**Hand-over after the depot visit: inspection robot for train pits**

The customer makes depot equipment and sells it by tender to metro and main-line workshops. Their clients inspect undercarriages at night, by torch, and can't find the staff. They want a battery robot with two camera arms that drives along the pit under a parked train. It should record the underside as it passes, then stop and look at faces hidden from below. They expect to sell 140 a year.

**The pit**
- It is lowered in on a platform 2,000 mm long that takes 260 kg. Length counts with the arms in their driving position.
- The narrowest passage is 700 mm. It can't turn round there, so it must drive both ways and shift sideways.
- The lowest equipment hangs 1,450 mm above the pit floor.
- Ramps are up to 1 in 5, and cable sills 15 mm high.
- Water and oil drip from the trains. The camera heads must be IP65. Pits reach 35 °C.

**The work**
- At least 1.2 m/s between jobs, and six hours on a charge. It must recharge without anyone plugging it in.
- A lens must get to 500 mm either side of the pit's centreline, 1,200 mm above the floor, and look straight up or straight out from there.
- Each arm carries 4.5 kg, our camera head included. Clients will fit their own sensors, which have the ISO 9409-1-31.5-4-M5 pattern.
- Fitters share the pit. The robot must stop for them, and on demand. The arms come under ISO 10218-1.

**Money and making**
They hope for a works cost below €70,000. They have machining, sheet-metal, welding, painting and assembly shops, and regular suppliers of castings, forgings, mouldings, extrusions, gears, printed parts, electronics, optics and drives.

---

**What the pit leaves me**

The passage sets the width and the platform the length. For sideways travel I turn all four wheels crosswise, and then the tyres set the width, not the body. With 225 mm wheels on a 370 mm track they span about 600 mm, which leaves 50 mm a side in the 700 mm passage. The body is 500 mm wide.

Skid steering can't shift sideways. Mecanum wheels can, but their small rollers would pick up grit and shake the line-scan images. So each wheel gets its own steering, ±100°.

The arms drive folded, with their heads about 270 mm beyond each end. A 1,200 mm body then makes 1,740 mm in all. A 1,500 mm body would hold the electronics more easily, but would come to 2,040 mm and miss the platform.

I budget 235 kg, of which the 48 V, 60 Ah lithium iron phosphate battery takes 35 kg. At 450 W it lasts 48 × 60 / 450 = 6.4 h. A second pack would make 270 kg, over the platform's limit.

**Where two arms can stand**

Each shoulder sweeps a radius of nearly 200 mm. Side by side, two freely turning arms would need almost 800 mm. I put one near each end, 800 mm apart, which leaves the middle for battery, electronics and the fixed cameras.

Each arm stands on a 20 mm aluminium seat on a 10 mm S355 bed plate, and two wheel modules bolt under the same plate. The arm's load therefore reaches the wheels by a short way. The frame is welded 40 × 4 steel tube. Bolted aluminium profile would be quicker to build, but its joints can shift, and the cameras are calibrated against one another.

The price of this layout is the hood. At shoulder height it is 186 mm from the arm's axis, inside the sweep, so J1 turns only from −80° to +170°. The second arm is the same arm turned half round, so each side of the pit has one arm with its long swing.

**Reach and torque**

The links are 350 and 333 mm, together 683 mm, from a shoulder 603 mm above the floor. The head's two forward cameras sit 105 mm either side of the last axis. Looking straight out at the required point is the harder case: with the head turned so that one camera is uppermost, the wrist must be 561 mm from the shoulder. Looking up with the outer camera needs 546 mm, with J5 bent 74° of its 120°.

I take the arm stretched level, with 4.5 kg held 100 mm beyond the flange. Upper arm and elbow, an estimated 7.9 kg, count at the elbow joint, and forearm and wrist, 4.5 kg, at the wrist joint. The moments and rated torques are:

| Axis | Load | Drive |
|---|---|---|
| J2 | (7.9 × 0.35 + 4.5 × 0.683 + 4.5 × 0.877) × 9.81 = 96 Nm | 1.27 Nm × 120 × 0.75 = 114 Nm |
| J3 | (4.5 × 0.333 + 4.5 × 0.527) × 9.81 = 38 Nm | 0.64 × 1.2 × 100 × 0.75 = 57.6 Nm |
| J4, J5 | 4.5 × 0.194 × 9.81 = 9 Nm | 22 Nm |
| J6 | 4.5 kg, 30 mm off axis: 1.3 Nm | 8 Nm |

J1 is upright and on a level floor carries no weight in torque, but it takes about 110 Nm of tilt. A 6816 bearing stands 68 mm above the reducer's own bearing, so each sees about 1.6 kN. On a 1 in 5 ramp J1 must hold 110 × sin 11.3° = 22 Nm, and it is rated at 65 Nm.

All the arms' reducers are hollow strain-wave units. A cable dressed outside the arm would snag on brake rigging, so the harness runs through their bores. At J1, J3, J4 and J5 the motor sits beside the reducer and drives it by a toothed belt, which keeps the bore open and the joint short. J2 has a frameless motor and J6 a hollow-shaft one, both round the cables.

Complete bought arms would save design work, but many bring mains controllers, and 280 arms a year justify patterns. The links are sand-cast A356. Die-casting tools would be hard to repay at 280 of each link, and milling from solid would cut most of the metal away, so the cost aim settles it. The process asks for walls of about 4.5 mm, 1° to 2° of draft and 2 mm of stock on machined faces. J4 and J5 use the same type of reducer, motor and pulleys.

**Wheels**

A 1 in 5 ramp takes 235 × 9.81 × sin 11.3° × 0.1125 / 4 = 13 Nm a wheel, against 25 Nm rated. A 15 mm sill takes 576 N × 0.056 m = 32 Nm, against a 60 Nm peak. At 130 rpm the robot does 1.5 m/s.

The steering axis passes through the middle of the tyre, so turning on the spot only scrubs the contact patch: about 0.8 × 576 N × 0.025 m = 12 Nm, against 25 Nm rated. A crossed-roller ring carries the fork, and C45 gears, 22:68, turn it.

The leg is 12 mm steel plate, bent once. Its 576 N acts 52 mm from the plate's middle, which makes 30 Nm. Even if the 17 mm of plate left beside the spindle bore and its bolt holes carried that alone, it would see 75 MPa. A tyre that slides sideways adds 0.8 × 576 N × 0.1125 m = 52 Nm, and the same strip would then see about 200 MPa of the 235 MPa at which S235 yields. That is too near for a heavier robot, so the leg must be worked out together with the spindle's flange, which stiffens it there.

I leave out springs, because the cameras need a stand that settles quickly. The solid tyres give about 2 mm.

**Seeing, and keeping water out**

Four line-scan pods on the hood record while the robot drives. Scanning with the arms alone would mean stopping all along the train. Each head has a stripe projector in a white box, two cameras in a finned bar and a third looking sideways. The bar and box are 6061 and 6063 aluminium, so that they shed heat while sealed. Foam gaskets 1.5 mm thick are squeezed to 1 mm; shims or a shoulder set the gap, not the fitter's hand. Joints that stay shut have sealant.

A moulded EPDM collar closes the deck round each turret, and its gutter drains through the bed plate. A fan draws 60 m³/h through a filter in the belly. With 230 W in the body, the air warms by about 12 K, to 47 °C in the hottest pit.

The body panels are 2 mm 5052, laser-cut, and folded or rolled where they aren't flat, so they need no tools of their own. The nose cowls are sintered in PA12, since 280 a year of a curved shell don't call for a mould. The gear guards, 560 a year, are moulded in ABS in a plain two-part tool.

**People in the pit**

A safety laser scanner looks out of a slot round each end, with ultrasonic sensors at the sides and low at the ends. They and four stop buttons, two on each side so that no fitter has to reach across the deck, act on a safety controller, which opens two contactors and takes the torque off the drives; the brakes then close by spring. A keyed selector at the front frees the wheels or one arm axis for rescue, and the robot can't drive while it is in use.

**Building and opening it**

The frame is welded and coated first. Then come the wheel modules, the belly pan with the battery, the arm bases, the two electronics trays, the side panels, the hood and the ends. Each arm is then built outward from its base and finished with its head.

The hood lifts off with its pods, and all its leads part at one plug. Four long screws let the battery down onto a dolly, and it too unplugs itself. The arm harness parts under J1 and at the shoulder, so a new belt can be passed over it there.

**Check against the brief**

- Length: met, 1,740 of 2,000 mm with the heads in driving position.
- Width: met, 600 of 700 mm with the wheels crosswise. It drives both ways and sideways.
- Height: met, 1,310 mm in driving position and about 1,355 mm with a lens looking up from 1,200 mm, under equipment at 1,450 mm.
- Mass: missed on paper, and to be weighed. The parts drawn come to about 249 kg, 14 kg over the budget, and the larger pack that six hours need makes it 258 kg, against 260 kg. The 2 kg left won't carry the cables and the side scanners, so weight must be saved, first in the steel bed plates and frame, before that pack goes in. At 258 kg the wheels' loads are a tenth higher than reckoned above, still within their drives' ratings.
- Ramp and speed: met, 13 of 25 Nm, and 1.5 m/s where 1.2 m/s is asked. Sill: enough torque, to be tested.
- Six hours: missed. The 6.4 h at 450 W empties a new pack completely, and an aged one with four fifths of its capacity lasts 48 × 60 × 0.8 / 450 = 5.1 h. The pack must grow to about 75 Ah: at four fifths of its capacity that still gives 48 × 75 × 0.8 / 450 = 6.4 h, only 7% over, so the 450 W must be measured before the size is fixed. The larger pack adds some 9 kg, and its room in the belly has to be found.
- Recharging: contacts at the rear end are to meet a dock, which has still to be designed; docking to be tested.
- Lens position: met on both sides, each by the arm with its long swing there, with 561 of 683 mm used.
- 4.5 kg an arm: met, held within the rated torque of every joint if its centre lies within 100 mm of the flange and 30 mm of the last axis. The head takes an estimated 3.4 kg, which leaves about 1.1 kg beside it.
- Flange: met, with the ISO 9409-1-31.5-4-M5 screw pattern and nothing that stands out of its face. A cable sleeve run through to the head would stand 19 mm out, and a dowel shared with the head 5 mm, and a client's sensor would need an adapter with bores for both. So the sleeve ends 4 mm and the dowel 5 mm below the face, and the head's bracket brings its own tube and pin. A foam ring in the flange's recess, squeezed from 1.5 mm to 1 mm, seals the tube to the sleeve.
- Recording the underside, IP65 and 35 °C: to be tested.
- Stopping for people: missed at the sides, which no safety scanner watches; provided for at the ends and on demand, to be tested. ISO 10218-1: to be assessed.
- Cost: not costed; the parts list must be priced against the €70,000 before release. Sand castings, two identical arms, four identical wheel modules and untooled panels serve it.

These weak spots remain, and all are open. On a floor more than about 4 mm out of true, the unsprung robot can rock. The customer has yet to be asked how true the pit floors are; if they are worse than that, one pair of wheels must hang on a pivoted beam. The scanners don't look sideways and the track is narrow, so sideways travel is held to 0.3 m/s. Each side needs its own safety scanner, for sideways travel and for the arms' swing; its place within the tyres' 600 mm has to be worked out, and so has a field that the pit's walls, 50 mm away at the narrowest, don't trip. J1's stop screws bear the drive's peak torque, but not a stretched arm at full speed; over the last 35° of its range the controller therefore brings it down to 20° a second. Under ISO 10218-1 that must be shown to be as safe as a full-strength stop; otherwise J1 needs a damped one.

The larger pack, the side scanners and the dock aren't drawn yet, and no robot is released without them, J1's proof, the leg's sum, a priced parts list and an answer on the floors.

design.py (build123d, millimetres) builds the pieces and their assembly, and ends with product, the parts list, where each made piece names the folder of its shop programs. Part 1 of 6:

FILE: design.py
"""Dual-arm train undercarriage inspection robot: a four-wheel-steered pit vehicle with two six-axis camera arms."""

import math
from bisect import bisect
from collections import defaultdict, namedtuple
from contextlib import contextmanager
from functools import cache
from itertools import accumulate

from build123d import *


# ---- Body: x along the vehicle, z up from the floor
LENGTH, WIDTH, CORNER_R, SKIN, BEND_R = 1200, 500, 65, 2, 3
SKIRT_Z, BAND_Z, DECK_Z, NOSE_Z, HOOD_Z = 215, 389, 495, 425, 640
SEAM_X, SEAM_GAP, DECK_END_X, ARM_HOLE_D = 400, 0.5, 485, 160
NOTCH = [(247, DECK_Z), (213, 463)]  # the band steps down round the hood
DIP = [(384, BAND_Z), (254, 240)]  # and dips between the wheels
ARCH = [(270, SKIRT_Z), (300, 232), (445, 232), (468, SKIRT_Z)]
SLOT_X, SLOT_Z, END_SKIRT_Z = 527, 352, 415  # the lidar looks through a slot round each end
HOOD = [(286, DECK_Z), (265, 552), (177, HOOD_Z)]
SIDE_Y = WIDTH / 2 - 2 * SKIN  # the frame's outer face
NOSE_ANGLE = math.degrees(math.atan2(DECK_Z - NOSE_Z, LENGTH / 2 - DECK_END_X))
SEAM_IN, SEAM_OUT = SEAM_X - 8, SEAM_X + 8  # screws stand in pairs across each seam
BAND_SCREW_Z, POST_SCREW_Z, RAIL_SCREW_Z, STRAP_SCREW_Z = 465, 362, 312, 262
RAIL_SCREW_X, CORNER_SCREW_X = (102, 300), 499
SMALL_SCREWS = [(219, 318), (239, 318), (260, 331), (275, 331)]
DECK_SCREW_Y, DECK_STRAP_Y = 215, 100
SONAR_AT, STOP_AT, KEY_AT = (21, 393), (327, -190), (-12, -200)
RIB_SCREW_Y, RIB_X, FOOT_RIB_X = (-150, 0, 150), (12, -47), 296  # rows of screws on the hood's key side: two up its slope, one at its foot
STOP_HOLE, SONAR_HOLE = 22.5, 16.4  # 22 mm panel devices, IEC 60947-5-1; M16 sensors
COWL_X, COWL_TOP, COWL_TOP_D, COWL_WALL, COWL_EYE_Z = 540, 503, 66, 2.5, 456
COWL_SCREWS = [(36, -30), (36, 30), (98, -36), (98, 36)]  # along and across the sloping deck
POD_AT, POD_TURN, POD_LEAN, POD_DISC_D, POD_DISC_T = (78, 132), 55, 16, 128, 5
POD_W, POD_CORNER, POD_WALL, POD_H, POD_FOOT, POD_FOOT_T, POD_WINDOW_D = 64, 11, 2.5, 126, (72, 96), 4, 50
POD_DISC_SCREWS, POD_FOOT_SCREWS, POD_CAMERA_SCREWS = (52, 19), (22, 41), [(-7, 96), (7, 96)]
POD_VENT_W, POD_VENT_Y, POD_VENT_Z = 6, (-9, 9), (26, 58)
ROD_Y, ROD_D, ROD_H, ROD_FOOT_H = 207, 18, 227, 15

# ---- Frame and trays
TUBE, TUBE_WALL, TUBE_R, RIVET_NUT_D, RIVET_NUT_L = 40, 4, 6, 9, 15
RAIL_Y, LOW_RAIL_Z, TOP_RAIL_Z = SIDE_Y - TUBE / 2, 320, DECK_Z - SKIN - TUBE / 2
LOW_RAIL_L, TOP_RAIL_L, CROSS_X = 1070, 940, (262, 514)
BED_T, BED_Z, BED_X = 10, LOW_RAIL_Z - TUBE / 2, (CROSS_X[0] - TUBE / 2, CROSS_X[1] + TUBE / 2)
SEAT_W, SEAT_T, SEAT_SCREWS, SEAT_OPENING_W = 184, 20, (70, 35), 80
HATCH_W, HATCH_Y, HATCH_RIM = 100, (-60, 88), 16  # reaches under both pulleys of J1
PAN_X, PAN_Y, PAN_Z, PAN_T, PAN_LIP, PAN_SCREW_X, LOWERING_X, LOWERING_L = 236, 202, 218, 2, 56, 70, 200, 170
BATTERY, BATTERY_SCREWS = (450, 260, 135), (190, 105)
BATTERY_PLUG_AT, BATTERY_PLUG, BATTERY_PLUG_Z, SHROUD = (0, -170), (44, 34), (322, 350), 4  # it mates upward, in a socket under the power tray
# Cooling air: in by a filter in the belly pan, up a duct through both trays, and out of the fan onto the computer
DUCT_AT, DUCT, DUCT_WALL, DUCT_Z, DUCT_SCREWS = (0, 161), (60, 50), 2, 252, (20, 53)
FILTER, FILTER_SCREWS, DUCT_SEAL_T = (200, 56, 30), (106, 20), 6
FAN_W, FAN_H, FAN_SCREWS = 97, 33, [(-41, -41), (41, 41)]
HOOD_PLUG_AT, HOOD_PLUG, HOOD_PLUG_NOSE, HOOD_STRIP_W = (-95, -176), (100, 32, 45), (88, 22, 14), 24  # all the hood's leads mate here as it is lowered
TRAY_T, POWER_TRAY_T, MOUNT_H = 4, 6, 20
POWER_TRAY, POWER_MOUNTS, POWER_Z = (560, 400), (CROSS_X[0], 175), LOW_RAIL_Z + TUBE / 2 + MOUNT_H
LOGIC_TRAY, LOGIC_MOUNTS, LOGIC_Z = (380, 484), (165, RAIL_Y), TOP_RAIL_Z + TUBE / 2 + MOUNT_H
POD_PLATE, POD_PLATE_T, POD_POSTS, POD_POST_D = (330, 484), 8, (110, RAIL_Y), 20
POD_POST_H = HOOD_Z - SKIN - POD_PLATE_T - (TOP_RAIL_Z + TUBE / 2)
SHELF_Z, SHELF_WALL_X, SHELF_WALL_H, SHELF_BUSH = LOW_RAIL_Z + TUBE / 2, 485, 88, (-90, 68)
# The lidar hangs head down on the shelf's back wall: its body lies behind the band and its window in the slot, with the scan plane at 375
LIDAR_W, LIDAR_Z, LIDAR_WINDOW_D, LIDAR_SCREWS = 102, (6, 50, 86), 86, [(y, z) for y in (-35, 35) for z in (58, 78)]
LIDAR_X = SHELF_WALL_X + TRAY_T + LIDAR_W / 2
# Behind a window in each end skirt: towing eyes and low sensors, with the charging contacts at the rear and the brake release at the front
PORT, PORT_Z, PORT_X, PORT_T, PORT_SCREWS = (270, 46), 255, 560, 4, [(CROSS_X[1], -70), (CROSS_X[1], 70)]
PORT_DEVICE_Y, PORT_EYE_Y, PORT_SONAR_Y = 30, 84, 116
CHARGER, CHARGER_SCREWS, CHARGER_NECK, POLE, PILOT = (120, 40, 36), (52, 12), 14, (36, 28), (8, 28)
CHARGE_LEAD_Y, CHARGE_CLAMP_X = 86, (268, 486)
BOARD, BOARD_T, BOARD_AT, BOARD_SCREWS, BOARD_LIFT = (136, 70), 1.6, (100, -150), (63, 30), 8
BOARD_INLET, BOARD_SIGNAL, BOARD_OUTLETS = (-58, 0), (58, 0), [(x, y) for y in (28, -28) for x in range(-45, 46, 15)]
# Watts at each outlet; the safety controller's feeds eight ultrasonic sensors, both contactors' coils and the precharge relay too
OUTLETS = {"Ethernet switch": 110, "Safety controller": 45, "Radio": 8, "Range finder": 2, "Brake release unit": 10, "Fan": 20,
           **{f"{end} {load}": watts for end in ("front", "rear") for load, watts in (("brakes", 45), ("wheel brakes", 30), ("lidar", 4))}}
# Boxes on the trays: length, width, height, half the spacing of the screws across (0: one at each end), places
Case = namedtuple("Case", "length width height spread places")
POWER_UNITS = {
    "Arm controller": Case(190, 130, 72, 50, [(143, 125), (-143, 125)]),
    "Wheel driver": Case(100, 70, 35, 0, [(190, -150), (-190, -150), (190, -60), (-190, -60)]),
    "Contactor": Case(56, 56, 58, 0, [(-70, -110), (70, -110)]),
    "Main fuse": Case(50, 26, 26, 0, [(-78, -172)]),
    "Control fuse": Case(30, 20, 20, 0, [(72, -172)]),
    "Fuse block": Case(60, 50, 24, 0, [(82, -50)]),
    "Busbar": Case(60, 24, 20, 0, [(-82, -50)]),
    "Precharge unit": Case(50, 30, 22, 0, [(0, -52)]),
    "Precharge fuse": Case(24, 16, 18, 0, [(0, -110)]),
    "Converter 24 V": Case(140, 70, 34, 0, [(85, 18)]),
    "Converter 12 V": Case(100, 50, 28, 0, [(-65, 10)]),
    "Brake release unit": Case(92, 72, 62, 0, [(-190, 18)]),
    "Battery socket": Case(56, 50, 16, 0, [BATTERY_PLUG_AT]),
}
ARM_OUTLET = (75, -45)  # where an arm's cable leaves its controller
LOGIC_UNITS = {
    "Computer": Case(220, 150, 55, 55, [(0, 10)]),
    "Ethernet switch": Case(140, 60, 40, 0, [(-90, -101)]),
    "Safety controller": Case(110, 70, 42, 0, [(120, 145)]),
    "Radio": Case(90, 60, 25, 0, [(-115, 145)]),
    "Inertial sensor": Case(36, 36, 20, 0, [(50, -90)]),
    "Hood socket": Case(HOOD_PLUG[0], HOOD_STRIP_W, 22, 0, [(HOOD_PLUG_AT[0], HOOD_PLUG_AT[1] + (HOOD_PLUG[1] + HOOD_STRIP_W) / 2)]),
}

# ---- Wheel module: origin on the floor under the steering axis, y inboard
WHEEL_D, WHEEL_W, WHEEL_X, WHEEL_Y, RIM_D = 225, 70, 377, 185, 172
HUB_D, HUB_FLANGE_D, CAP_PCD, RIM_PCD, HUB_FACE, RIM_SEAT = 100, 130, 89, 116, 16, 10
HUB_BEARING, HUB_BEARING_Z, RING_SHOULDER_D = (70, 90, 10), (-30, -8), 75  # 6814 C3
HUB_GRIP = 0.04  # the outer rings turn under the load, and must stay tight in a warm aluminium hub
HUB_MOUTH_D, HUB_BACK_D, RETAINER_T, RETAINER_PCD = 78, 108, 3, 99
SPINDLE_END, SPINDLE_PCD, GEARBOX_FACE, AXLE_D = 2, 85, -4, 14
GEARBOX_D, GEARBOX_PILOT_D, GEARBOX_PCD = 60, 40, 52  # planetary gearbox of size 60, for the wheel and for the steering
LEG_Y, LEG_T, LEG_W, LEG_TOP, LEG_END_R, LEG_BEND_R = 46, 12, 100, 246, 34, 20
LEG_GROOVE = (8, 3)  # width and depth; the wheel motor's cable lies in it, clear of the gear guard
MODULE, GEAR_TEETH, PINION_TEETH, BACKLASH, PINION_ANGLE = 1.5, 68, 22, 0.1, 20
GEAR_Z, SLEW_Z, SLEW, SLEW_PCD = (255, 265), 267, (35, 95, 15), (45, 83)  # ring of size 66
GUARD_FLOOR, GUARD_WALL, GUARD_EARS, GUARD_SCREW_R, CLIP_Z, CLIP_SCREW_X = (252.6, 254.2), 2, (-40, 90, 200), 67, 201, 13
MODULE_PLATE_Z, MODULE_SCREWS, MODULE_WELL, MODULE_DOWELS = BED_Z - BED_T - 10, [(-62, -44), (80, -44), (-62, 66), (80, 66)], 3, [(-64, 34), (88, -14)]
STEER_STOP, STOP_PIN_ANGLE, STOP_GROOVE, STOP_SLEEVE_L = 101, 180, (8, 4), 6  # the controller turns to 100 degrees each way; the groove's width and depth

# ---- Arm: each link has x along it and z along its hinge, toward the upper arm's cover
J1_X, TURRET_Z = 400, 497
J2_AT, UPPER_ARM, FOREARM = (78, 106), 350, 333
J2_POSE, J3_POSE, J6_POSE = 117.5, -84.5, 5
WALL, COVER_WALL, STOCK, DRAFT = 4.5, 4, 2, 1.5  # cast walls, what is machined off, and the draft in degrees
GASKET, GASKET_T = 1, 1.5  # a shim round each screw sets the gap, so the foam is squeezed by a third
# Turret rows: height, z0, z1, back, front, fullness (front, back), widest x
TURRET = [(-STOCK, -72, 72, -72, 72, (2, 2), 0), (22, -73, 73, -71, 88, (2.4, 2), 4), (52, -76, 76, -65, 116, (3.6, 2.2), 26), (82, -77, 77, -53, 136, (5, 2.4), 52),
          (106, -77, 77, -41, 141, (5, 2.5), 64), (132, -75, 75, -20, 135, (5, 2.6), 72), (152, -69, 69, 8, 121, (4.5, 2.8), 76), (164, -60, 60, 40, 102, (4, 3), 77), (168, -50, 50, 62, 90, (3.5, 3.2), 77)]
TURRET_ROOM = [(8, -67, 67, -67, 73, (2.1, 2), 2), (22, -68, 68, -66, 82, (2.4, 2), 4), (52, -71, 71, -60, 109, (3.5, 2.2), 26), (82, -72, 72, -48, 131, (5.2, 2.4), 52),
               (106, -72, 72, -35, 136, (5.4, 2.6), 64), (132, -70, 70, -13, 130, (5.4, 2.7), 72), (150, -64, 64, 15, 116, (4.9, 3), 76), (161, -52, 52, 50, 98, (3.5, 3), 77)]
TURRET_FACE, TURRET_SIDE, TURRET_FLOOR, TURRET_BOSS_R, TURRET_MARK = 67, -70, 13, 58, ((31, 108), 112)
LID_FOOT, LID_SLOPE, LID_OPENING, LID_SCREWS = (-62, 48), 47, (86, 66, 45), [(56, -47), (56, 47), (126, -48), (126, 48)]
# Upper arm: a bent outline round three circles (x, y, radius), crowned on the cover's side (z, inset)
UPPER_OUTLINE = [(0, 0, 63), (205, 46, 47), (UPPER_ARM, 0, 50)]
UPPER_FACE, UPPER_RIM, UPPER_TOP, UPPER_THROAT_R = 68, 112, 150, 70
UPPER_CROWN = [(UPPER_RIM + GASKET - STOCK, 0), (122, 0.8), (133, 4), (142, 10.5), (147.5, 19), (UPPER_TOP, 29)]
UPPER_SCREWS = [(84, 65), (209, 82), (304, 54.5), (280, -18), (206, 3.5), (100, -24), (-49, -18), (-18, 49)]
UPPER_TIP_SCREWS = [(UPPER_ARM + 19.5, y) for y in (-42.5, 42.5)]
HUMP, HUMP_R, HUMP_Z = [(147, 35), (215, 46)], 40, -7  # houses the elbow's motor
# Elbow and forearm rows: x, y0, y1, z0, z1, fullness (above, below), widest z
ELBOW_BACK, J4_X = -71, 82
ELBOW = [(ELBOW_BACK, -35, 33, -50, 37, 3.4, 0), (-64, -41, 39, -57, 43, 3.6, 0), (-54, -45, 43, -62, 46, 3.8, 0), (-40, -47, 45, -65, 48, 4, 0), (20, -49, 46, -66, 49, 4, 0), (60, -47, 45, -65, 48, 4, 0), (J4_X + STOCK, -44, 44, -57, 46, 3.6, 0)]
ELBOW_BOSS_R, ELBOW_RIM, ELBOW_SCREWS = 42, -42, [(-46, -33), (-46, 32), (28, -37), (28, 35)]
ELBOW_PAD_X, ELBOW_PAD, ELBOW_PORT_D, ELBOW_LID_SCREWS = ELBOW_BACK - 2, (-32, 30, -37, 34), 36, (17, 21)
ELBOW_MARK, ELBOW_MARK_FLOOR, ELBOW_MARK_SLOPE = [(3, 20), (36, 16), (19, 33)], (25, -61), 17
FORE_ROOT = J4_X + 1
FORE = [(FORE_ROOT - STOCK, -45, 45, -56, 46, (3.6, 3.6), 0), (108, -46, 46, -54, 55, (4, 3.8), 0), (138, -49, 49, -52, 82, (5, 4), 0), (170, -52, 50, -51, 97, (6.5, 4.5), 0),
        (215, -54, 50, -50, 100, (7, 4.5), 0), (260, -52, 49, -50, 100, (7, 4.5), 0), (310, -48, 48, -50, 100, (7, 4.5), 0), (FOREARM + 48, -48, 48, -50, 100, (7, 4.5), 0)]
FORE_TIP_R, FORE_NOSE, BLADE_Z, BELT_RIM, MOTOR_RIM, MOTOR_COVER_X, ACCESS_D = 48, 250, 39, 66, -30, 121, 45
BELT_TIP_SCREWS = [(FOREARM + 19, y) for y in (-38.5, 38.5)]
BELT_COVER_SCREWS = [(160, -41), (160, 40), (245, -43), (245, 40), *BELT_TIP_SCREWS]
TIP_SCREWS, TIP_SHIM_D = UPPER_TIP_SCREWS + BELT_TIP_SCREWS, 5  # on the narrow rim round a reducer, a small shim lets the gasket pass on both sides
MOTOR_COVER_SCREWS = [(137, -38), (137, 38), (185, -42), (185, 39), (229, -42), (229, 39)]
WRIST_R, WRIST_SIDE, NOSE_R, J6_X, FLANGE_T, WRIST_CAP_D, WRIST_PORT_D, WRIST_CAP_PCD = 43, -36, 35, 84, 10, 66, 48, 57
TOOL_PCD, TOOL_PILOT_D = 31.5, 20  # ISO 9409-1-31.5-4-M5
# The base stands under the deck
BASE_Z, BASE_H, BASE_R, FOOT_W, FOOT_T, FOOT_SCREWS, FOOT_DOWEL_X = BED_Z + SEAT_T, 170, 67, 180, 14, (75, 75), 78
# A round pin and a diamond pin (DIN 6321 C) locate each arm's foot and each wheel module
PIN_D, DIAMOND_H, DIAMOND_LAND, DIAMOND_SHANK, FOOT_DOWELS = 6, 7, 1, (4, 6), [(FOOT_DOWEL_X, 0), (-FOOT_DOWEL_X, 0)]
LEDGE_Z, LEDGE_R, J1_BEARING, J1_SHAFT_BORE, J1_SHAFT_PCD = 50, 56, (80, 100, 10), 63, 71.5  # 6816
SOCKET_M, SOCKET_Y, SOCKET_Z, HEAD_SOCKET_M, HEAD_SOCKET_AT = 36, 76, 41, 16, (-40, 36)
SOCKET_TURN = -25  # the sockets look between the steering motor and the power tray, with 150 free for a plug
ARM_PLUG, HEAD_PLUG = (46, 8, 99), (16, 6, 52)  # across, from the socket's flange to the plug, length
# The harness parts under J1 and on the shoulder, so that an endless belt can be passed over it: across, along, height
BASE_PLUG_X, BASE_PLUG_Y, BASE_PLUG_Z, BASE_PLUG_SCREWS = (-39, -11), (-6, 34), (-26, -8), [(-45, 2), (-45, 26)]
UPPER_PLUG_X, UPPER_PLUG_W, UPPER_PLUG_H, UPPER_PLUG_SCREWS = (44, 90), 34, 28, [(50, -22), (50, 22)]
# The shoulder would meet the hood at -84 degrees: the controller turns J1 from -80 to 170, and the heads of three screws stop it one degree further on
J1_STOPS, J1_STOP_R, J1_LUG_ANGLE = (-81, 171), 57, 180
# The deck's rubber collar is clamped onto the neck; its gutter lies 16 under the J1 seal, and drains through the bed plate
NECK_D, COLLAR_D, GUTTER_D, GUTTER_Z, COLLAR_Z = 127, 133, 147, -19.5, -34
DRAIN_D, DRAIN_Z, DRAIN_X, DRAIN_R, DRAIN_END = 10, -14.5, -108, 22, 270
WEAR_SLEEVE = (0.3, 11)  # wall, width

# ---- Arm drives
# Hollow strain-wave reducers: diameters, lengths from the output face, bolt circles (diameter, thread, count), dowel, cable sleeve (outside, bore)
Reducer = namedtuple("Reducer", "flange body output front thick rear bore shaft stub case_bolts output_bolts dowel sleeve")
SIZE_25 = Reducer(110, 86, 70, 24, 10, 14, 27, 36, 22, (99, 5, 8), (52, 6, 8), 4, (23, 20))
SIZE_20 = Reducer(86, 66, 54, 20, 8, 12, 21, 30, 18, (77, 4, 8), (42, 5, 6), 4, (19, 16))
SIZE_17 = Reducer(78, 62, 48, 15, 7, 9, 17, 24, 14, (70.5, 3, 8), (36, 4, 6), 3, (15, 12))
SIZE_14 = Reducer(62, 48, 40, 12, 6, 8, 12, 18, 10, (55.5, 3, 6), (TOOL_PCD, 4, 4), 5, (10, 8))
DOWEL_L, DOWEL_PROUD = {3: 12, 4: 14, 5: 10}, 5  # by diameter; each is pressed into its link, and slides so far into the reducer
J1_OUT, J2_OUT, J3_OUT, J4_OUT, J5_OUT = 96, 101, 57, 104, 31  # where each output face lies in its link
J1_WEB, J2_WEB, J3_WEB, J4_WEB, J5_WEB = 10, UPPER_RIM - J2_OUT, 11, 8, 7  # the driven link's wall on that face
Motor = namedtuple("Motor", "square length pilot pcd thread shaft reach")
MOTOR_400, MOTOR_200, MOTOR_100 = Motor(60, 114, 50, 70, 4, 14, 30), Motor(60, 97, 50, 70, 4, 14, 30), Motor(40, 102, 30, 46, 3, 8, 25)  # short series, with the brake
Belt = namedtuple("Belt", "pitch width flange driver driven")
BELT_5M, BELT_3M_WIDE, BELT_3M = Belt(5, 12, 17, 30, 36), Belt(3, 9, 14, 40, 48), Belt(3, 6, 11, 30, 36)
J1_MOTOR_Y, J1_PLATE_T, J1_PLATE_SCREWS, J1_CABLE_X, GROMMET_D = 104, 4, (46, 16), 36, 8
J3_MOTOR_AT, J3_MOTOR_Z, J3_PLATE_SCREWS, PLATE_T = (175, 39.6), 96, (41, 18), 3
J4_MOTOR_AT, J4_LEDGE_Z, J4_BRACKET_T, J4_BRACKET_Y, J4_SLIDE = (47, -37.4), -24, 8, 30, 8
J5_MOTOR_X, J5_MOTOR_Z, J5_PLATE_SCREWS = 205, 58, (27, 12)
STATOR_D, CAN_D, CAN_L, CAN_PCD, ROTOR_D, ROTOR_BEARING = 69, 85, 46, 77.5, 42, (30, 42, 7)  # 6806
BRAKE_D, BRAKE_L, BRAKE_PCD, BRAKE_PILOT, ENCODER_L, ENCODER_PILOT_D, J2_SLEEVE_L = 67, 16, 58, 2, 8, 51, 125
ROTOR_SPACER_L, ROTOR_FLAT, ROTOR_NUT_L = 4, 14, 4
LEAD_NOTCH, MOTOR_PLUG_R, MOTOR_PLUG_L = (8, 30.5), 38, 26  # width and inner end of the notch for the stator's lead
J6_MOTOR_D, J6_MOTOR_L, J6_MOTOR_PCD, J6_FLAT = 46, 36, 39.5, 8

# ---- Head: z along the last axis from the tool flange, x along the camera bar
BRACKET_T, BRACKET_R, LUG = 16, 34, (42, 64)
BAR_X, BAR_Y, BAR_W, BAR_TOP, BAR_WALL, LID_T, SLEEVE_GLAND_D = (-140, 165), -16, 60, 60, 4, 6, 14
BAR_SCREWS, CAMERA_X, LID_SCREW_X = [(-26, 0), (26, 0), (-10, -26), (10, -26)], (-105, 105), (-133, -64, 64, 158)
BOX_W, BOX_WALL, BOX_Z, BOX_L, BOX_Y, BOX_SPIGOT, BOX_FLANGE, BOX_SCREW_X = 100, 3, 82, 115, 13, 8, 2, 30
BOX_SIDE_SCREWS = [(BOX_Y + y, z) for y in (-22, 22) for z in (143, 178)]  # they draw the wall onto the projector's cooling plate
BOX_FOOT, BOX_FOOT_SCREWS, PROJECTOR_SCREWS = (70, 42), (26, 9), (25, 10)
BEZEL_D, BEZEL_H, BEZEL_PCD, HEAD_WINDOW_D, HEAD_BUSH_D = 90, 15, 80, 70, 18

PITCH = {3: 0.5, 4: 0.7, 5: 0.8, 6: 1, 8: 1.25, 10: 1.5, 12: 1.75, 16: 1.5, 20: 1.5, 22: 1.5, 30: 1, 36: 1.5, 40: 1.5}
CLEAR = {3: 3.4, 4: 4.5, 5: 5.5, 6: 6.6, 8: 9, 10: 11}
KEYS = {8: (3, 1.4), 14: (5, 2.3), 16: (5, 2.3), 24: (3, 1.4), 30: (4, 1.8), 36: (4, 1.8)}  # DIN 6885, keys h9 in keyways D10, by shaft: width, and depth in the hub; the hollow shafts take small keys
FIT, PRESS, LEAD_IN = 0.04, 0.02, 0.5  # play of a pilot, grip of a pressed part, chamfer at each mouth
EDGE_BREAK = 0.3  # on cut edges that a hand meets; it isn't drawn
GREY, BLUE, DARK, WHITE, BLACK = "#c2c5c8 paint", "#1c2cb4 paint", "#38373a paint", "#eef0ef paint", "#18181a paint"


# ======== Sculpted bodies


def cross_section(x, y0, y1, z0, z1, n, mid, slope, ridge):
    """The outline across X at x: y0 to y1 wide at height mid, z0 to z1 high. n: 2 an ellipse, 6 nearly square. Both halves lean in from mid by slope, and fall off their middle by ridge."""
    y, half, edges = (y0 + y1) / 2, (y1 - y0) / 2, []
    for high, power in zip((z1 - mid, z0 - mid), n):
        lean = min(slope * abs(high), 0.6 * half)
        turns = [k * math.pi / 400 for k in range(401)]
        rise = [abs(math.sin(t)) ** (2 / power) if 0 < k < 400 else 0 for k, t in enumerate(turns)]
        side = [(half - lean * r) * math.copysign(abs(math.cos(t)) ** (2 / power), math.cos(t)) for t, r in zip(turns, rise)]
        fine = [Vector(x, y + s, mid + r * (high - math.copysign(ridge * s, high))) for s, r in zip(side, rise)]
        run = [0, *accumulate((b - a).length for a, b in zip(fine, fine[1:]))]
        spots = [(bisect(run, s := run[-1] * k / 12) - 1, s) for k in range(1, 12)]
        points = [fine[0], *(fine[i] + (fine[i + 1] - fine[i]) * ((s - run[i]) / (run[i + 1] - run[i])) for i, s in spots), fine[-1]]
        ways = [Vector(0, -lean, way * high).normalized() * (run[-1] / 12) for way in (1, -1)]
        edges.append(Edge.make_spline(points, ways, parameters=list(range(13)), scale=False))
    return Wire(edges)


def barrel(row, depth):
    """Rows that close an end over depth, round an axis along z."""
    x, y0, y1, z0, z1, n, mid = row
    y, out = (y0 + y1) / 2, []
    for f in (1, 0.99, 0.97, 0.93, 0.87, 0.8, 0.7, 0.6, 0.5, 0.4, 0.3, 0.2, 0.12):
        fz = 1 - (1 - f) ** 4 * 0.4
        out.append((x - depth * (1 - math.sqrt(1 - f * f)), y + (y0 - y) * f, y + (y1 - y) * f, mid + (z0 - mid) * fz, mid + (z1 - mid) * fz, n, mid))
    return out


def even(rows):
    """Rows at even steps, on curves that pass through the given ones and never overshoot them."""
    flat = [(*r[:5], *(r[5] if isinstance(r[5], tuple) else (r[5], r[5])), r[6]) for r in rows]
    steps = [math.hypot(b[0] - a[0], max(abs(v - u) for u, v in zip(a[1:5], b[1:5]))) for a, b in zip(flat, flat[1:])]
    rates = [[(v - u) / h for u, v in zip(a, b)] for a, b, h in zip(flat, flat[1:], steps)]
    slopes = [rates[0], *([2 * p * q / (p + q) if p * q > 0 else 0 for p, q in zip(a, b)] for a, b in zip(rates, rates[1:])), rates[-1]]
    out, count = [], min(max(round(sum(steps) / 12), 20), 40)
    for i in range(count):
        s, k = i * sum(steps) / (count - 1), 0
        while k < len(steps) - 1 and s > steps[k]:
            s, k = s - steps[k], k + 1
        t, h = s / steps[k], steps[k]
        r = [(1 + 2 * t) * (1 - t) ** 2 * a + t * (1 - t) ** 2 * h * p + t * t * (3 - 2 * t) * b + t * t * (t - 1) * h * q for a, b, p, q in zip(flat[k], flat[k + 1], slopes[k], slopes[k + 1])]
        out.append((*r[:5], (r[5], r[6]), r[7]))
    return out


def sculpted(rows, wall=0.0, tip=0, draft=DRAFT, ridge=0, at=Plane.XY):
    """A smooth solid along X through rows (x, y0, y1, z0, z1, n, mid); with wall, the room inside it. tip: the radius of a barrel at its end."""
    if wall:
        slope = lambda k, i: (rows[min(k + 1, len(rows) - 1)][i] - rows[max(k - 1, 0)][i]) / (rows[min(k + 1, len(rows) - 1)][0] - rows[max(k - 1, 0)][0])
        rows = [(r[0], *(r[i] + wall * math.hypot(1, slope(k, i)) * (1 if i % 2 else -1) for i in range(1, 5)), *r[5:]) for k, r in enumerate(rows)]
    first, last = (rows[0][0] + wall, *rows[0][1:]), (rows[-1][0] - wall, *rows[-1][1:])
    rows = [first, *rows[1:-1], *(barrel(last, tip - wall) if tip else [last])]
    return Solid.make_loft([at * cross_section(*r, math.tan(math.radians(draft)), math.tan(math.radians(ridge))) for r in even(rows)])


# ======== Features that many pieces share

CUT, COMMON = Mode.SUBTRACT, Mode.INTERSECT


def around(r, angle, centre=(0, 0)):
    return centre[0] + r * math.cos(math.radians(angle)), centre[1] + r * math.sin(math.radians(angle))


def circle_of(d, count, start=0, centre=(0, 0)):
    return [around(d / 2, start + 360 * k / count, centre) for k in range(count)]


def corners(x, y, centre=(0, 0)):
    return [(centre[0] + i * x, centre[1] + j * y) for i in (-1, 1) for j in (-1, 1)]


def mirrored(points):
    """Points (x, ...) followed by their mirror images, in the reverse order."""
    return [*points, *((-x, *rest) for x, *rest in reversed(points))]


def level(z, at=(0, 0)):
    return Plane((*at, z), x_dir=(1, 0, 0), z_dir=(0, 0, 1))


def under(z, at=(0, 0)):
    """The plane at height z, looking down."""
    return Plane((*at, z), x_dir=(1, 0, 0), z_dir=(0, 0, -1))


def centred(size):
    return -size / 2, size / 2


def block(xs, ys, zs):
    (x0, x1), (y0, y1), (z0, z1) = sorted(xs), sorted(ys), sorted(zs)
    return Solid.make_box(x1 - x0, y1 - y0, z1 - z0, Plane((x0, y0, z0)))


def rod(d, z0, z1, at=(0, 0), on=Plane.XY):
    return Solid.make_cylinder(d / 2, abs(z1 - z0), Plane(on.from_local_coords((*at, min(z0, z1))), x_dir=on.x_dir, z_dir=on.z_dir))


def turned(profile, at=(0, 0), on=Plane.XY):
    """A solid of revolution about the plane's normal, from (diameter, height) corners."""
    face = Face(Wire.make_polygon([(d / 2, 0, z) for d, z in profile]))
    return Solid.revolve(face, 360, Axis.Z).moved(on.location * Pos(*at))


def ring(inner, outer, z0, z1):
    return turned([(inner, z0), (outer, z0), (outer, z1), (inner, z1)])


def beyond(plane):
    """All that lies on the side to which the plane looks."""
    return block((-900, 900), (-900, 900), (0, 900)).moved(plane.location)


def drafted(x, side, parting=0):
    """What a pattern loses on one side of x, for an end that leans in from its parting at this z."""
    lean = 200 * math.tan(math.radians(DRAFT))
    return prism(outline([(x, parting), (x - side * lean, parting + 200), (x + side * 400, parting + 200), (x + side * 400, parting - 200), (x - side * lean, parting - 200)]), -200, 200, Plane.XZ)


def outline(points, radius=0):
    """A polygon with rounded corners; a third number gives a corner its own radius."""
    face = Face(Wire.make_polygon([p[:2] for p in points]))
    for p in points:
        if r := (p[2] if len(p) > 2 else radius):
            face = face.fillet_2d(r, [min(face.vertices(), key=lambda v: math.dist((v.X, v.Y), p[:2]))])
    return face if face.normal_at().Z > 0 else -face


def oblong(xs, ys, radius=0):
    return outline([(xs[0], ys[0]), (xs[1], ys[0]), (xs[1], ys[1]), (xs[0], ys[1])], radius)


def prism(face, z0, z1, on=Plane.XY):
    return Solid.extrude(face.moved(on.location * Pos(0, 0, z0)), on.z_dir * (z1 - z0))


def wrapped_round(circles, throat=0):
    """The outline round a chain of circles (x, y, r), as a belt lies; where the chain bends, the inner side is an arc of radius throat."""
    loop = [*circles, *circles[-2:0:-1]]
    runs = []
    for (x0, y0, r0), (x1, y1, r1) in zip(loop, loop[1:] + loop[:1]):
        side = math.degrees(math.atan2(y1 - y0, x1 - x0) - math.acos((r0 - r1) / math.hypot(x1 - x0, y1 - y0)))
        runs.append([Vector(around(r0, side, (x0, y0))), Vector(around(r1, side, (x1, y1))), side])
    arcs = []
    for before, after, (x, y, r) in zip(runs[-1:] + runs, runs, loop):
        sweep = (after[2] - before[2]) % 360
        if len(circles) > 2 and sweep > 270:
            sweep -= 360
            x, y = around((r + throat) / math.cos(math.radians(sweep / 2)), before[2] + sweep / 2, (x, y))
            r = -throat
            before[1], after[0] = Vector(around(r, before[2], (x, y))), Vector(around(r, after[2], (x, y)))
        arcs.append(Edge.make_three_point_arc(before[1], around(r, before[2] + sweep / 2, (x, y)), after[0]))
    return Wire([edge for arc, run in zip(arcs, runs) for edge in (arc, Edge.make_line(run[0], run[1]))])


def crowned(shape, levels):
    """A smooth solid through the outline shape(inset) at each (z, inset)."""
    return Solid.make_loft([shape(inset).moved(Pos(0, 0, z)) for z, inset in levels])


def bent(points, t, radius):
    """The edge of a folded sheet: one face runs through the points, the metal lies to their left, and radius is the inner one."""
    ways = [(Vector(b) - Vector(a)).normalized() for a, b in zip(points, points[1:])]
    near, far = [], []
    for point, a, b in zip(points, ways[:1] + ways, ways + ways[-1:]):
        turn, left = a.cross(b).Z, Vector(-a.Y - b.Y, a.X + b.X) * (t / (1 + a.dot(b)))
        near.append((*point, (radius + t * (turn > 0)) * (abs(turn) > 1e-9)))
        far.append((point[0] + left.X, point[1] + left.Y, (radius + t * (turn < 0)) * (abs(turn) > 1e-9)))
    return outline(near + far[::-1])


def slot(length, width, at, angle=0):
    return Face(wrapped_round([(*around(k * (length - width) / 2, angle, at), width / 2) for k in (-1, 1)]))


def octagon(width, corner):
    w, c = width / 2, width / 2 - corner
    return outline([(w, -c), (w, c), (c, w), (-c, w), (-w, c), (-w, -c), (-c, -w), (c, -w)])


def placed(points, at):
    """Points of a plane sketch, moved and turned by a Location."""
    return [tuple((at * Pos(*p)).position)[:2] for p in points]


def spur_teeth(count):
    """Involute teeth of 20 degrees, one of them on the x axis."""
    pitch = MODULE * count / 2
    base, root, tip = pitch * math.cos(math.radians(20)), pitch - 1.25 * MODULE, pitch + MODULE
    involute = lambda r: math.tan(a := math.acos(min(base / r, 1))) - a
    half = lambda r: math.degrees((math.pi * MODULE / 2 - BACKLASH) / (2 * pitch) + involute(pitch) - involute(r))
    start, edges = max(base, root), []
    for a in (360 * k / count for k in range(count)):
        for side in (-1, 1):
            edges.append(Edge.make_three_point_arc(*(around(r, a + side * half(r)) for r in (start, pitch, tip))))
            if start > root:
                edges.append(Edge.make_line(around(root, a + side * half(root)), around(start, a + side * half(start))))
        edges.append(Edge.make_line(around(tip, a - half(tip)), around(tip, a + half(tip))))
        edges.append(Edge.make_line(around(root, a + half(root)), around(root, a + 360 / count - half(root))))
    return Face(Wire(edges))


def holes(points, d, z0, z1, on=Plane.XY):
    add([rod(d, z0, z1, p, on) for p in points], mode=CUT)


def tapped(points, m, mouth, end, on=Plane.XY):
    holes(points, m, mouth, end, on)
    listed(points, m, mouth, end, on, male=False)


def stud(m, root, tip, on=Plane.XY):
    add(rod(m, root, tip, on=on))
    listed([(0, 0)], m, root, tip, on, male=True)


def listed(points, m, z0, z1, on, male):
    ends = lambda p, z: [round(v, 3) for v in on.from_local_coords((*p, z))]
    THREADS[BUILDING[-1]] += [{"male": male, "d": m, "pitch": PITCH[m], "from": ends(p, z0), "to": ends(p, z1)} for p in points]


def seat(d, mouth, end, on=Plane.XY, at=(0, 0)):
    """A bore with a lead-in at its mouth."""
    step = math.copysign(LEAD_IN, end - mouth)
    add(turned([(0, mouth), (d + 2 * LEAD_IN, mouth), (d, mouth + step), (d, end), (0, end)], at, on), mode=CUT)


def pin_seats(points, z0, z1):
    """Reamed holes that grip a round pin and the shank of a diamond pin."""
    for at, d in zip(points, (PIN_D, DIAMOND_SHANK[0])):
        holes([at], d - PRESS, z0, z1)


def keyway(d, z0, z1):
    """The groove in a hub, toward +x; a set screw comes from the other side."""
    width, depth = KEYS[d]
    add(block((0, d / 2 + depth), centred(width + FIT), (z0, z1)), mode=CUT)


def shaft_key(d, z0, z1):
    width, depth = KEYS[d]
    add(block((d / 2 - 2, d / 2 + depth - 0.3), centred(width), (z0, z1)))


def countersunk(points, m, top, end, on=Plane.XY):
    head, way = 2.24 * m, math.copysign(1, end - top)
    add([turned([(0, top), (head, top), (CLEAR[m], top + way * (head - CLEAR[m]) / 2), (CLEAR[m], end), (0, end)], p, on) for p in points], mode=CUT)


PIECES, THREADS, BUILDING = {}, defaultdict(list), []


def piece(name, **facts):
    """Lists a piece, with its material and finish or what it is bought as, and notes the threads that its function draws."""
    PIECES[name] = facts if "bought" in facts else {"folder": name.lower().replace(" ", "_"), **facts}

    def listing(build):
        @cache
        def once():
            BUILDING.append(name)
            shape = build()
            BUILDING.pop()
            return shape

        once.piece = name
        return once

    return listing


STEEL, PLATE, SHEET, ALLOY, CAST, FOAM = "mild steel S235", "structural steel S355", "aluminium 5052-H32", "aluminium 6061-T6", "aluminium A356", "foam"  # castings are heat treated to T6; the foam is closed-cell EPDM


# ======== Arm: skins (with a wall: the room inside), castings with their cores, and the machined links

UPRIGHT = Plane((0, 0, 0), x_dir=(0, 1, 0), z_dir=(1, 0, 0))
FLOOR = Plane((0, 0, 0), x_dir=(1, 0, 0), z_dir=(0, 1, 0))  # the turret's underside, looking up
LID = Plane((*LID_FOOT, 0), x_dir=(*around(1, LID_SLOPE), 0), z_dir=(*around(1, LID_SLOPE + 90), 0))
HUMP_ANGLE = math.degrees(math.atan2(HUMP[1][1] - HUMP[0][1], HUMP[1][0] - HUMP[0][0]))
J3_MOTOR = Pos(*J3_MOTOR_AT) * Rot(0, 0, HUMP_ANGLE)
J4_FACE = Plane.YZ.offset(J4_OUT)
J6_FACE = Plane.YZ.offset(J6_X)
ELBOW_REAR = Plane.YZ.offset(ELBOW_PAD_X)  # looks into the elbow
MARK_FLOOR = Plane((0, *ELBOW_MARK_FLOOR), x_dir=(1, 0, 0), z_dir=(0, *around(1, ELBOW_MARK_SLOPE - 90)))
PRINT = 20  # how far a core reaches into the mould
SOCKETS = Rot(0, 0, SOCKET_TURN)
SOCKET_FACE = Plane(SOCKETS * Plane.XZ.location)
UPPER_PLUG = Pos(0, 0, UPPER_RIM) * Rot(0, 0, math.degrees(math.atan2(UPPER_OUTLINE[1][1], UPPER_OUTLINE[1][0])))


def case_bolts(r):
    return circle_of(r.case_bolts[0], r.case_bolts[2], 180 / r.case_bolts[2])


def output_bolts(r):
    return circle_of(r.output_bolts[0], 4)[1:] if r is SIZE_14 else circle_of(r.output_bolts[0], r.output_bolts[2], 180 / r.output_bolts[2])


def dowel_at(r):
    return [(r.output_bolts[0] / 2, 0)]


def cable_way(r):
    return r.sleeve[0] + 1


def rear_of(r):
    return -r.front - r.thick - r.rear


def input_key(r):
    """Both ends of the key on a reducer's input shaft."""
    return rear_of(r) - r.stub + 4, rear_of(r) - r.stub / 2 + 5


def case_seat(r, on, way, wall):
    """Pilot bore and tapped holes for a reducer's flange; the wall lies toward the output (way 1) or behind the flange (-1).
    The flange is bedded on anaerobic flange sealant, which shuts the link."""
    face = -r.front - r.thick * (way < 0)
    seat(r.body + FIT, face, face + way * (wall + 2 * STOCK), on)
    tapped(case_bolts(r), r.case_bolts[1], face, face + way * wall, on)


def output_seat(r, on, web, mouth, skirt=0):
    """What a driven link offers a reducer's output: seal bore, pilot, bolt holes, dowel hole and cable way; a skirt hides the flange and its screws."""
    if skirt:
        holes([(0, 0)], r.flange + skirt, mouth, mouth := -r.front + r.case_bolts[1] + 1.5, on)
    seat(r.body + 10 - PRESS, mouth, -2, on)
    seat(r.output + FIT, -2, 0, on)
    holes(output_bolts(r), CLEAR[r.output_bolts[1]], 0, web + STOCK, on)
    holes(dowel_at(r), r.dowel - PRESS, 0, web + STOCK, on)
    holes([(0, 0)], cable_way(r), 0, web + STOCK, on)


def output_core(r, on, mouth, skirt=0):
    """The core that leaves stock in such a seat."""
    seal, pilot, step = r.body + 10 - 2 * STOCK, r.output - 2 * STOCK, -r.front + r.case_bolts[1] + 1.5 - STOCK
    outer = [(r.flange + skirt - 2 * STOCK, mouth - PRINT), (r.flange + skirt - 2 * STOCK, step), (seal, step)] if skirt else [(seal, mouth - PRINT)]
    return turned([(0, mouth - PRINT), *outer, (seal, -2 - STOCK), (pilot, -2 - STOCK), (pilot, -STOCK), (0, -STOCK)], on=on)


def cover_screws(points, m, joint, seat_z, way, well=0):
    """Clearance holes from a cover's joint face, and wells for the heads."""
    holes(points, CLEAR[m], joint - way * STOCK, seat_z)
    holes(points, well or 1.5 * m + 2, seat_z, seat_z + way * 60)


def gasket_of(cover, z, way, screws, m):
    """A flat gasket cut to a cover's joint face, with room for the shims; it is drawn at its free thickness."""
    face = max((f for f in cover.faces().filter_by(Plane.XY) if abs(f.center().Z - z) < 0.01), key=lambda f: f.area)
    with BuildPart() as p:
        extrude(face.moved(Pos(0, 0, way * (GASKET_T - GASKET) / 2)), GASKET_T, dir=(0, 0, -way))
        for at in screws:
            holes([at], TIP_SHIM_D if at in TIP_SCREWS else 2 * m, z - 5, z + 5)
    return p.part


def belt_box(inset):
    return wrapped_round([(0, 0, BASE_R + 5 - inset), (0, J1_MOTOR_Y, LEDGE_R - inset)])


@cache
def base_outer():
    with BuildPart() as p:
        extrude(oblong(centred(FOOT_W), centred(FOOT_W), 12).moved(Pos(0, 0, -STOCK)), FOOT_T + 2 * STOCK, taper=2)
        extrude(Face(belt_box(-1)).moved(Pos(0, 0, -STOCK)), LEDGE_Z + 2 * STOCK, dir=(0, 0, 1), taper=1.5)
        add(turned([(0, 0), (2 * BASE_R + 2, 0), (2 * BASE_R - 2, J1_OUT - 12), (NECK_D, BASE_H + STOCK), (0, BASE_H + STOCK)]))
        extrude(oblong((HEAD_SOCKET_AT[0] - 18, SOCKET_M / 2 + 11), (-SOCKET_Y - 4, -24), 3).moved(SOCKETS), SOCKET_Z + 28, taper=2)  # pad for the sockets
    return p.part


@cache
def base_core():
    web, bearing = J1_OUT - SIZE_25.front, BASE_H - 8 - J1_BEARING[2]
    with BuildPart() as p:
        add(prism(Face(belt_box(7)), -STOCK - PRINT, LEDGE_Z - 7))
        add(turned([(0, 0), (117, 0), (117, web - STOCK), (SIZE_25.body - 4, web - STOCK), (SIZE_25.body - 4, web + 11), (116, web + 11), (108, bearing - 14),
                    (J1_BEARING[1] - 7, bearing - 6), (J1_BEARING[1] - 7, BASE_H + PRINT), (0, BASE_H + PRINT)]))
        holes(corners(*J1_PLATE_SCREWS, (0, J1_MOTOR_Y)), 10, LEDGE_Z - 12, LEDGE_Z)
        add(rod(84, 0, LEDGE_Z + 10, (0, J1_MOTOR_Y + 1)).cut(block((-50, 50), (0, J1_MOTOR_Y - 31), (-10, BASE_H))))  # the motor's plate covers it
        add(prism(oblong((HEAD_SOCKET_AT[0] - 10, SOCKET_M / 2 + 3), (11 - SOCKET_Y, -20), 3).moved(SOCKETS), -STOCK - PRINT, SOCKET_Z + 21))
    return p.part


J1_LUG, HEADS_APART = around(J1_STOP_R, J1_LUG_ANGLE), 2 * math.degrees(math.asin(5 / J1_STOP_R))  # two M6 heads touch
J1_STOP_SCREWS = [around(J1_STOP_R, J1_LUG_ANGLE + end + math.copysign(HEADS_APART, end)) for end in J1_STOPS]


@piece("Base", material=CAST, finish=GREY)
def make_base():
    web = J1_OUT - SIZE_25.front
    with BuildPart() as p:
        add(base_outer())
        add(base_core(), mode=CUT)
        add([beyond(under(0)), beyond(level(BASE_H))], mode=CUT)
        add(prism(oblong((-80, 80), (BASE_R + 2, 200)), LEDGE_Z, LEDGE_Z + 10), mode=CUT)
        holes(corners(*FOOT_SCREWS), 20, FOOT_T, FOOT_T + 10)
        holes(corners(*FOOT_SCREWS), CLEAR[10], 0, FOOT_T)
        holes(FOOT_DOWELS, PIN_D + FIT, 0, FOOT_T + 10)
        holes([(0, 0)], SIZE_25.flange + 3, web - 10, web)
        case_seat(SIZE_25, level(J1_OUT), 1, 11)
        seat(J1_BEARING[1] - PRESS, BASE_H, BASE_H - 8 - J1_BEARING[2])
        tapped(corners(*J1_PLATE_SCREWS, (0, J1_MOTOR_Y)), 4, LEDGE_Z, LEDGE_Z - 9)
        for at, m in (((0, SOCKET_Z), SOCKET_M), (HEAD_SOCKET_AT, HEAD_SOCKET_M)):
            holes([at], m + 7, SOCKET_Y, SOCKET_Y + 7, SOCKET_FACE)
            tapped([at], m, SOCKET_Y, SOCKET_Y - 14, SOCKET_FACE)
        tapped(J1_STOP_SCREWS, 6, BASE_H, BASE_H - 17)
    return p.part


DRAIN = Plane((0, 0, DRAIN_Z), x_dir=(0, -1, 0), z_dir=(-1, 0, 0))
COLLAR_INSIDE = [(NECK_D + 0.6, COLLAR_Z), (NECK_D + 0.6, GUTTER_Z), (GUTTER_D, GUTTER_Z), (GUTTER_D + 2, -4), (ARM_HOLE_D, -2), (ARM_HOLE_D + 14, 0.4)]


@piece("Deck collar", material="rubber EPDM", finish="black rubber")
def make_deck_collar():
    """Its lip bears on the deck from below. What runs off the deck or drips from the turret falls into its gutter, and leaves by the drain."""
    floor = GUTTER_Z - 2.5
    with BuildPart() as p:
        add(turned([*COLLAR_INSIDE, (ARM_HOLE_D + 14, -1), (ARM_HOLE_D, -3.6), (GUTTER_D + 6, -5.5), (GUTTER_D + 5, floor), (COLLAR_D, floor), (COLLAR_D, COLLAR_Z)]))
        add(rod(DRAIN_D + 4, GUTTER_D / 2 + 1.5, -DRAIN_X - DRAIN_R - 1, on=DRAIN))
        holes([(0, 0)], DRAIN_D - 0.4, GUTTER_D / 2 - 3, -DRAIN_X, DRAIN)
    return p.part


J1_SHAFT_L, J1_SHAFT_SCREWS = TURRET_Z + 3 - BASE_Z - J1_OUT, circle_of(J1_SHAFT_PCD, 12, 15)
J1_SHAFT_DOWELS = [around(J1_SHAFT_PCD / 2, angle) for angle in (90, 240)]  # the turret fits one way only; the screws hold 190 Nm, and the dowels bear the 160 Nm peak alone

@piece("J1 shaft", material=ALLOY, finish="aluminium")
def make_j1_shaft():
    r, d, c = SIZE_25, J1_BEARING[0], LEAD_IN
    with BuildPart() as p:
        add(turned([(cable_way(r), 0), (r.output + FIT, 0), (r.output + FIT, -2 + c), (r.output + FIT + 2 * c, -2), (d - 2 * c, -2), (d, -2 + c), (d, J1_SHAFT_L - c), (d - 2 * c, J1_SHAFT_L),
                    (J1_SHAFT_BORE, J1_SHAFT_L), (J1_SHAFT_BORE, J1_WEB), (cable_way(r), J1_WEB)]))
        holes(output_bolts(r), CLEAR[6], 0, J1_WEB)
        holes(dowel_at(r), r.dowel - PRESS, 0, J1_WEB)
        tapped(J1_SHAFT_SCREWS, 4, J1_SHAFT_L, J1_SHAFT_L - 19)
        holes(J1_SHAFT_DOWELS, 4 - PRESS, J1_SHAFT_L, J1_SHAFT_L - 11)
    return p.part


@cache
def turret_skin(wall=0):
    with BuildPart() as p:
        add(sculpted(TURRET_ROOM if wall else TURRET, draft=0, ridge=DRAFT, at=UPRIGHT))
        add(beyond(under(TURRET_SIDE + wall * 1.2)), mode=CUT)
    return p.part


def lid_opening():
    u, along, across = LID_OPENING
    return Face(Wire([Edge.make_ellipse(along, across)])).moved(Pos(u, 0))


@cache
def turret_outer():
    with BuildPart() as p:
        add(turret_skin())
        add(drafted(TURRET[-1][0] - 0.2, 1).moved(Rot(0, 0, 90)), mode=CUT)
        add(turned([(0, 30), (2 * TURRET_BOSS_R + 2, 30), (2 * TURRET_BOSS_R - 1, TURRET_FACE + 20), (0, TURRET_FACE + 20)], J2_AT))
        add([beyond(level(TURRET_FACE + STOCK)), beyond(LID.offset(STOCK))], mode=CUT)
        extrude(slot(30, 7, *TURRET_MARK).moved(Pos(0, 0, TURRET_SIDE - 1)), 4, dir=(0, 0, 1), taper=10, mode=CUT)  # zero mark
    return p.part


@cache
def turret_core():
    with BuildPart() as p:
        add(turret_skin(WALL))
        add([beyond(level(TURRET_FACE - 12)), beyond(LID.offset(-9)), block((-200, 200), (-50, TURRET_FLOOR), (-200, 200))], mode=CUT)
        add(prism(lid_opening(), -16, PRINT, LID))
        add(prism(slot(38, 15, *TURRET_MARK), TURRET_SIDE, TURRET_SIDE + 7.5), mode=CUT)
        add(rod(SIZE_25.body + 3, -30, TURRET_FACE - 12, J2_AT))
        add(rod(SIZE_25.body - 2 * STOCK, 0, TURRET_FACE + PRINT, J2_AT))
        add(rod(50, -PRINT, TURRET_FLOOR + 5, on=FLOOR))
    return p.part


@piece("Turret", material=CAST, finish=GREY)
def make_turret():
    with BuildPart() as p:
        add(turret_outer())
        add(turret_core(), mode=CUT)
        add([beyond(level(TURRET_FACE)), beyond(LID), block((-200, 200), (-50, 0), (-200, 200))], mode=CUT)
        case_seat(SIZE_25, level(J2_OUT, J2_AT), -1, 12)
        seat(J1_BEARING[0] + FIT, 0, 3, FLOOR)
        holes(J1_SHAFT_SCREWS, CLEAR[4], 0, TURRET_FLOOR, FLOOR)
        holes(J1_SHAFT_DOWELS, 4 + FIT, 0, TURRET_FLOOR, FLOOR)
        tapped([J1_LUG], 6, 0, TURRET_FLOOR, FLOOR)
        tapped(LID_SCREWS, 4, 0, -9, LID)
    return p.part


@cache
def turret_cover_outer():
    with BuildPart() as p:
        add(turret_skin().moved(LID.location.inverse()))
        add(beyond(under(GASKET + 3)), mode=CUT)
        extrude(p.faces().filter_by(Plane.XY).sort_by(Axis.Z)[0], 3 + STOCK)
    return p.part


@cache
def turret_cover_core():
    with BuildPart() as p:
        add(turret_skin(WALL).moved(LID.location.inverse()))
        add(prism(Face(Wire([Edge.make_ellipse(70, 55)])).moved(Pos(80, 0)), GASKET - STOCK, 40), mode=COMMON)
        holes(LID_SCREWS, 16, -10, 40)
    return p.part


@piece("Turret cover", material=CAST, finish=GREY)
def make_turret_cover():
    with BuildPart() as p:
        add(turret_cover_outer())
        add(turret_cover_core(), mode=CUT)
        add(beyond(under(GASKET)), mode=CUT)
        cover_screws(LID_SCREWS, 4, GASKET, GASKET + 3, 1)
    return p.part


@piece("Turret gasket", material=FOAM, finish="dark grey rubber")
def make_turret_gasket():
    return gasket_of(make_turret_cover(), GASKET, 1, LID_SCREWS, 4)


def upper_outline(inset):
    return wrapped_round([(x, y, r - inset) for x, y, r in UPPER_OUTLINE], UPPER_THROAT_R + inset)


def hump(wall):
    with BuildPart() as p:
        extrude(Face(wrapped_round([(x, y, HUMP_R - wall) for x, y in HUMP])).moved(Pos(0, 0, UPPER_FACE + 10)), UPPER_FACE + 10 - HUMP_Z - wall, dir=(0, 0, -1), taper=DRAFT)
        fillet(p.edges().group_by(Axis.Z)[0], 16 - wall)
    return p.part


@cache
def upper_skin(wall=0):
    with BuildPart() as p:
        add(Solid.make_loft([upper_outline(wall + inset).moved(Pos(0, 0, z)) for z, inset in ((UPPER_FACE + wall, 1.6), (UPPER_RIM + STOCK, 0))], ruled=True))
        fillet(p.edges().group_by(Axis.Z)[0], 3)
        add(hump(wall))
    return p.part


@cache
def upper_arm_outer():
    with BuildPart() as p:
        add(upper_skin())
        add([rod(2 * r - 10, UPPER_FACE - STOCK, UPPER_FACE + 1, (x, y)) for x, y, r in UPPER_OUTLINE[::2]])
    return p.part


@cache
def upper_arm_core():
    j3_seat = J3_OUT + SIZE_20.front
    with BuildPart() as p:
        add(upper_skin(WALL))
        add([rod(121, 0, 200), rod(96, 0, j3_seat + STOCK, (UPPER_ARM, 0))], mode=CUT)
        holes(UPPER_SCREWS[:6], 14, UPPER_RIM - 14, 200)
        holes(UPPER_TIP_SCREWS, 10, UPPER_RIM - 12, 200)
        add([block((x - 5, x + 5), (-70, 70), (J3_MOTOR_Z - 9, J3_MOTOR_Z + STOCK)).moved(J3_MOTOR) for x in centred(2 * J3_PLATE_SCREWS[0])], mode=CUT)
        add(rod(SIZE_20.body - 2 * STOCK, UPPER_FACE - PRINT, j3_seat + 5, (UPPER_ARM, 0)))
    return p.part


def j3_plate_seat():
    return oblong((-54, 54), (-31, 31), 6).moved(J3_MOTOR)


def shoulder_core():
    return output_core(SIZE_25, level(J2_OUT), UPPER_FACE - J2_OUT, 3)


@piece("Upper arm", material=CAST, finish=GREY)
def make_upper_arm():
    j3_seat = J3_OUT + SIZE_20.front
    with BuildPart() as p:
        add(upper_arm_outer())
        add([upper_arm_core(), shoulder_core()], mode=CUT)
        add([beyond(level(UPPER_RIM)), *(rod(2 * r, UPPER_FACE - 5, UPPER_FACE, (x, y)) for x, y, r in UPPER_OUTLINE[::2])], mode=CUT)
        output_seat(SIZE_25, level(J2_OUT), J2_WEB, UPPER_FACE - J2_OUT, skirt=3)
        holes([(UPPER_ARM, 0)], SIZE_20.flange + 1, j3_seat, UPPER_RIM)
        case_seat(SIZE_20, under(J3_OUT, (UPPER_ARM, 0)), 1, j3_seat - UPPER_FACE)
        add(prism(j3_plate_seat(), J3_MOTOR_Z, UPPER_RIM), mode=CUT)
        tapped(placed(corners(*J3_PLATE_SCREWS), J3_MOTOR), 4, J3_MOTOR_Z, J3_MOTOR_Z - 9)
        tapped(UPPER_SCREWS, 4, UPPER_RIM, UPPER_RIM - 14)
        tapped(UPPER_TIP_SCREWS, 3, UPPER_RIM, UPPER_RIM - 10)
        tapped(placed(UPPER_PLUG_SCREWS, UPPER_PLUG), 3, UPPER_RIM, UPPER_RIM - 10)
    return p.part


@cache
def upper_cover_outer(wall=0):
    last = len(UPPER_CROWN) - 1
    return crowned(upper_outline, [(z - wall * math.sin(k / last * math.pi / 2), inset + wall * math.cos(k / last * math.pi / 2.2)) for k, (z, inset) in enumerate(UPPER_CROWN)])


@cache
def upper_cover_core():
    with BuildPart() as p:
        add(upper_cover_outer(COVER_WALL))
        holes(UPPER_SCREWS + UPPER_TIP_SCREWS, 15, 0, 200)
    return p.part


@piece("Upper arm cover", material=CAST, finish=GREY)
def make_upper_arm_cover():
    with BuildPart() as p:
        add(upper_cover_outer())
        add(upper_cover_core(), mode=CUT)
        add(beyond(under(UPPER_RIM + GASKET)), mode=CUT)
        cover_screws(UPPER_SCREWS, 4, UPPER_RIM + GASKET, UPPER_RIM + 17, 1)
        cover_screws(UPPER_TIP_SCREWS, 3, UPPER_RIM + GASKET, UPPER_RIM + 7, 1, well=8)
        holes([(0, 0), (UPPER_ARM, 0)], 7.5, UPPER_RIM, UPPER_TOP)  # sight holes on the two axes
    return p.part


@piece("Upper arm gasket", material=FOAM, finish="dark grey rubber")
def make_upper_arm_gasket():
    return gasket_of(make_upper_arm_cover(), UPPER_RIM + GASKET, 1, UPPER_SCREWS + UPPER_TIP_SCREWS, 4)


@cache
def elbow_skin(wall=0):
    with BuildPart() as p:
        add(sculpted(ELBOW, wall))
        add(drafted(ELBOW_BACK + 0.2 + wall, -1), mode=CUT)
    return p.part


@cache
def elbow_outer():
    with BuildPart() as p:
        add(elbow_skin())
        add(sculpted([(x, *ELBOW_PAD, 3.4, 0) for x in (ELBOW_PAD_X - 2 * STOCK, ELBOW_BACK + 3)]))
        add([beyond(under(ELBOW_RIM - STOCK)), drafted(ELBOW_PAD_X - STOCK - 0.6, -1)], mode=CUT)
        add(turned([(0, 10), (2 * ELBOW_BOSS_R + 2.5, 10), (2 * ELBOW_BOSS_R, UPPER_FACE - 1 + STOCK), (0, UPPER_FACE - 1 + STOCK)]))
    return p.part


@cache
def elbow_core(wall=WALL):
    x = J4_MOTOR_AT[0]
    with BuildPart() as p:
        add(elbow_skin(wall))
        add([beyond(under(ELBOW_RIM - STOCK)), beyond(Plane.YZ.offset(J4_X - 8))], mode=CUT)
        holes(ELBOW_SCREWS, 11, -80, ELBOW_RIM + 10)
        add([block((x - 2, x + 10), (side * (J4_BRACKET_Y - 5), side * 60), (J4_LEDGE_Z - STOCK, J4_LEDGE_Z + 9)) for side in (-1, 1)], mode=CUT)
        add(rod(SIZE_17.body - 2 * STOCK, J4_X - 12, J4_X + PRINT, on=Plane.YZ))
        add(rod(ELBOW_PORT_D, -PRINT, 12, on=ELBOW_REAR))
    return p.part
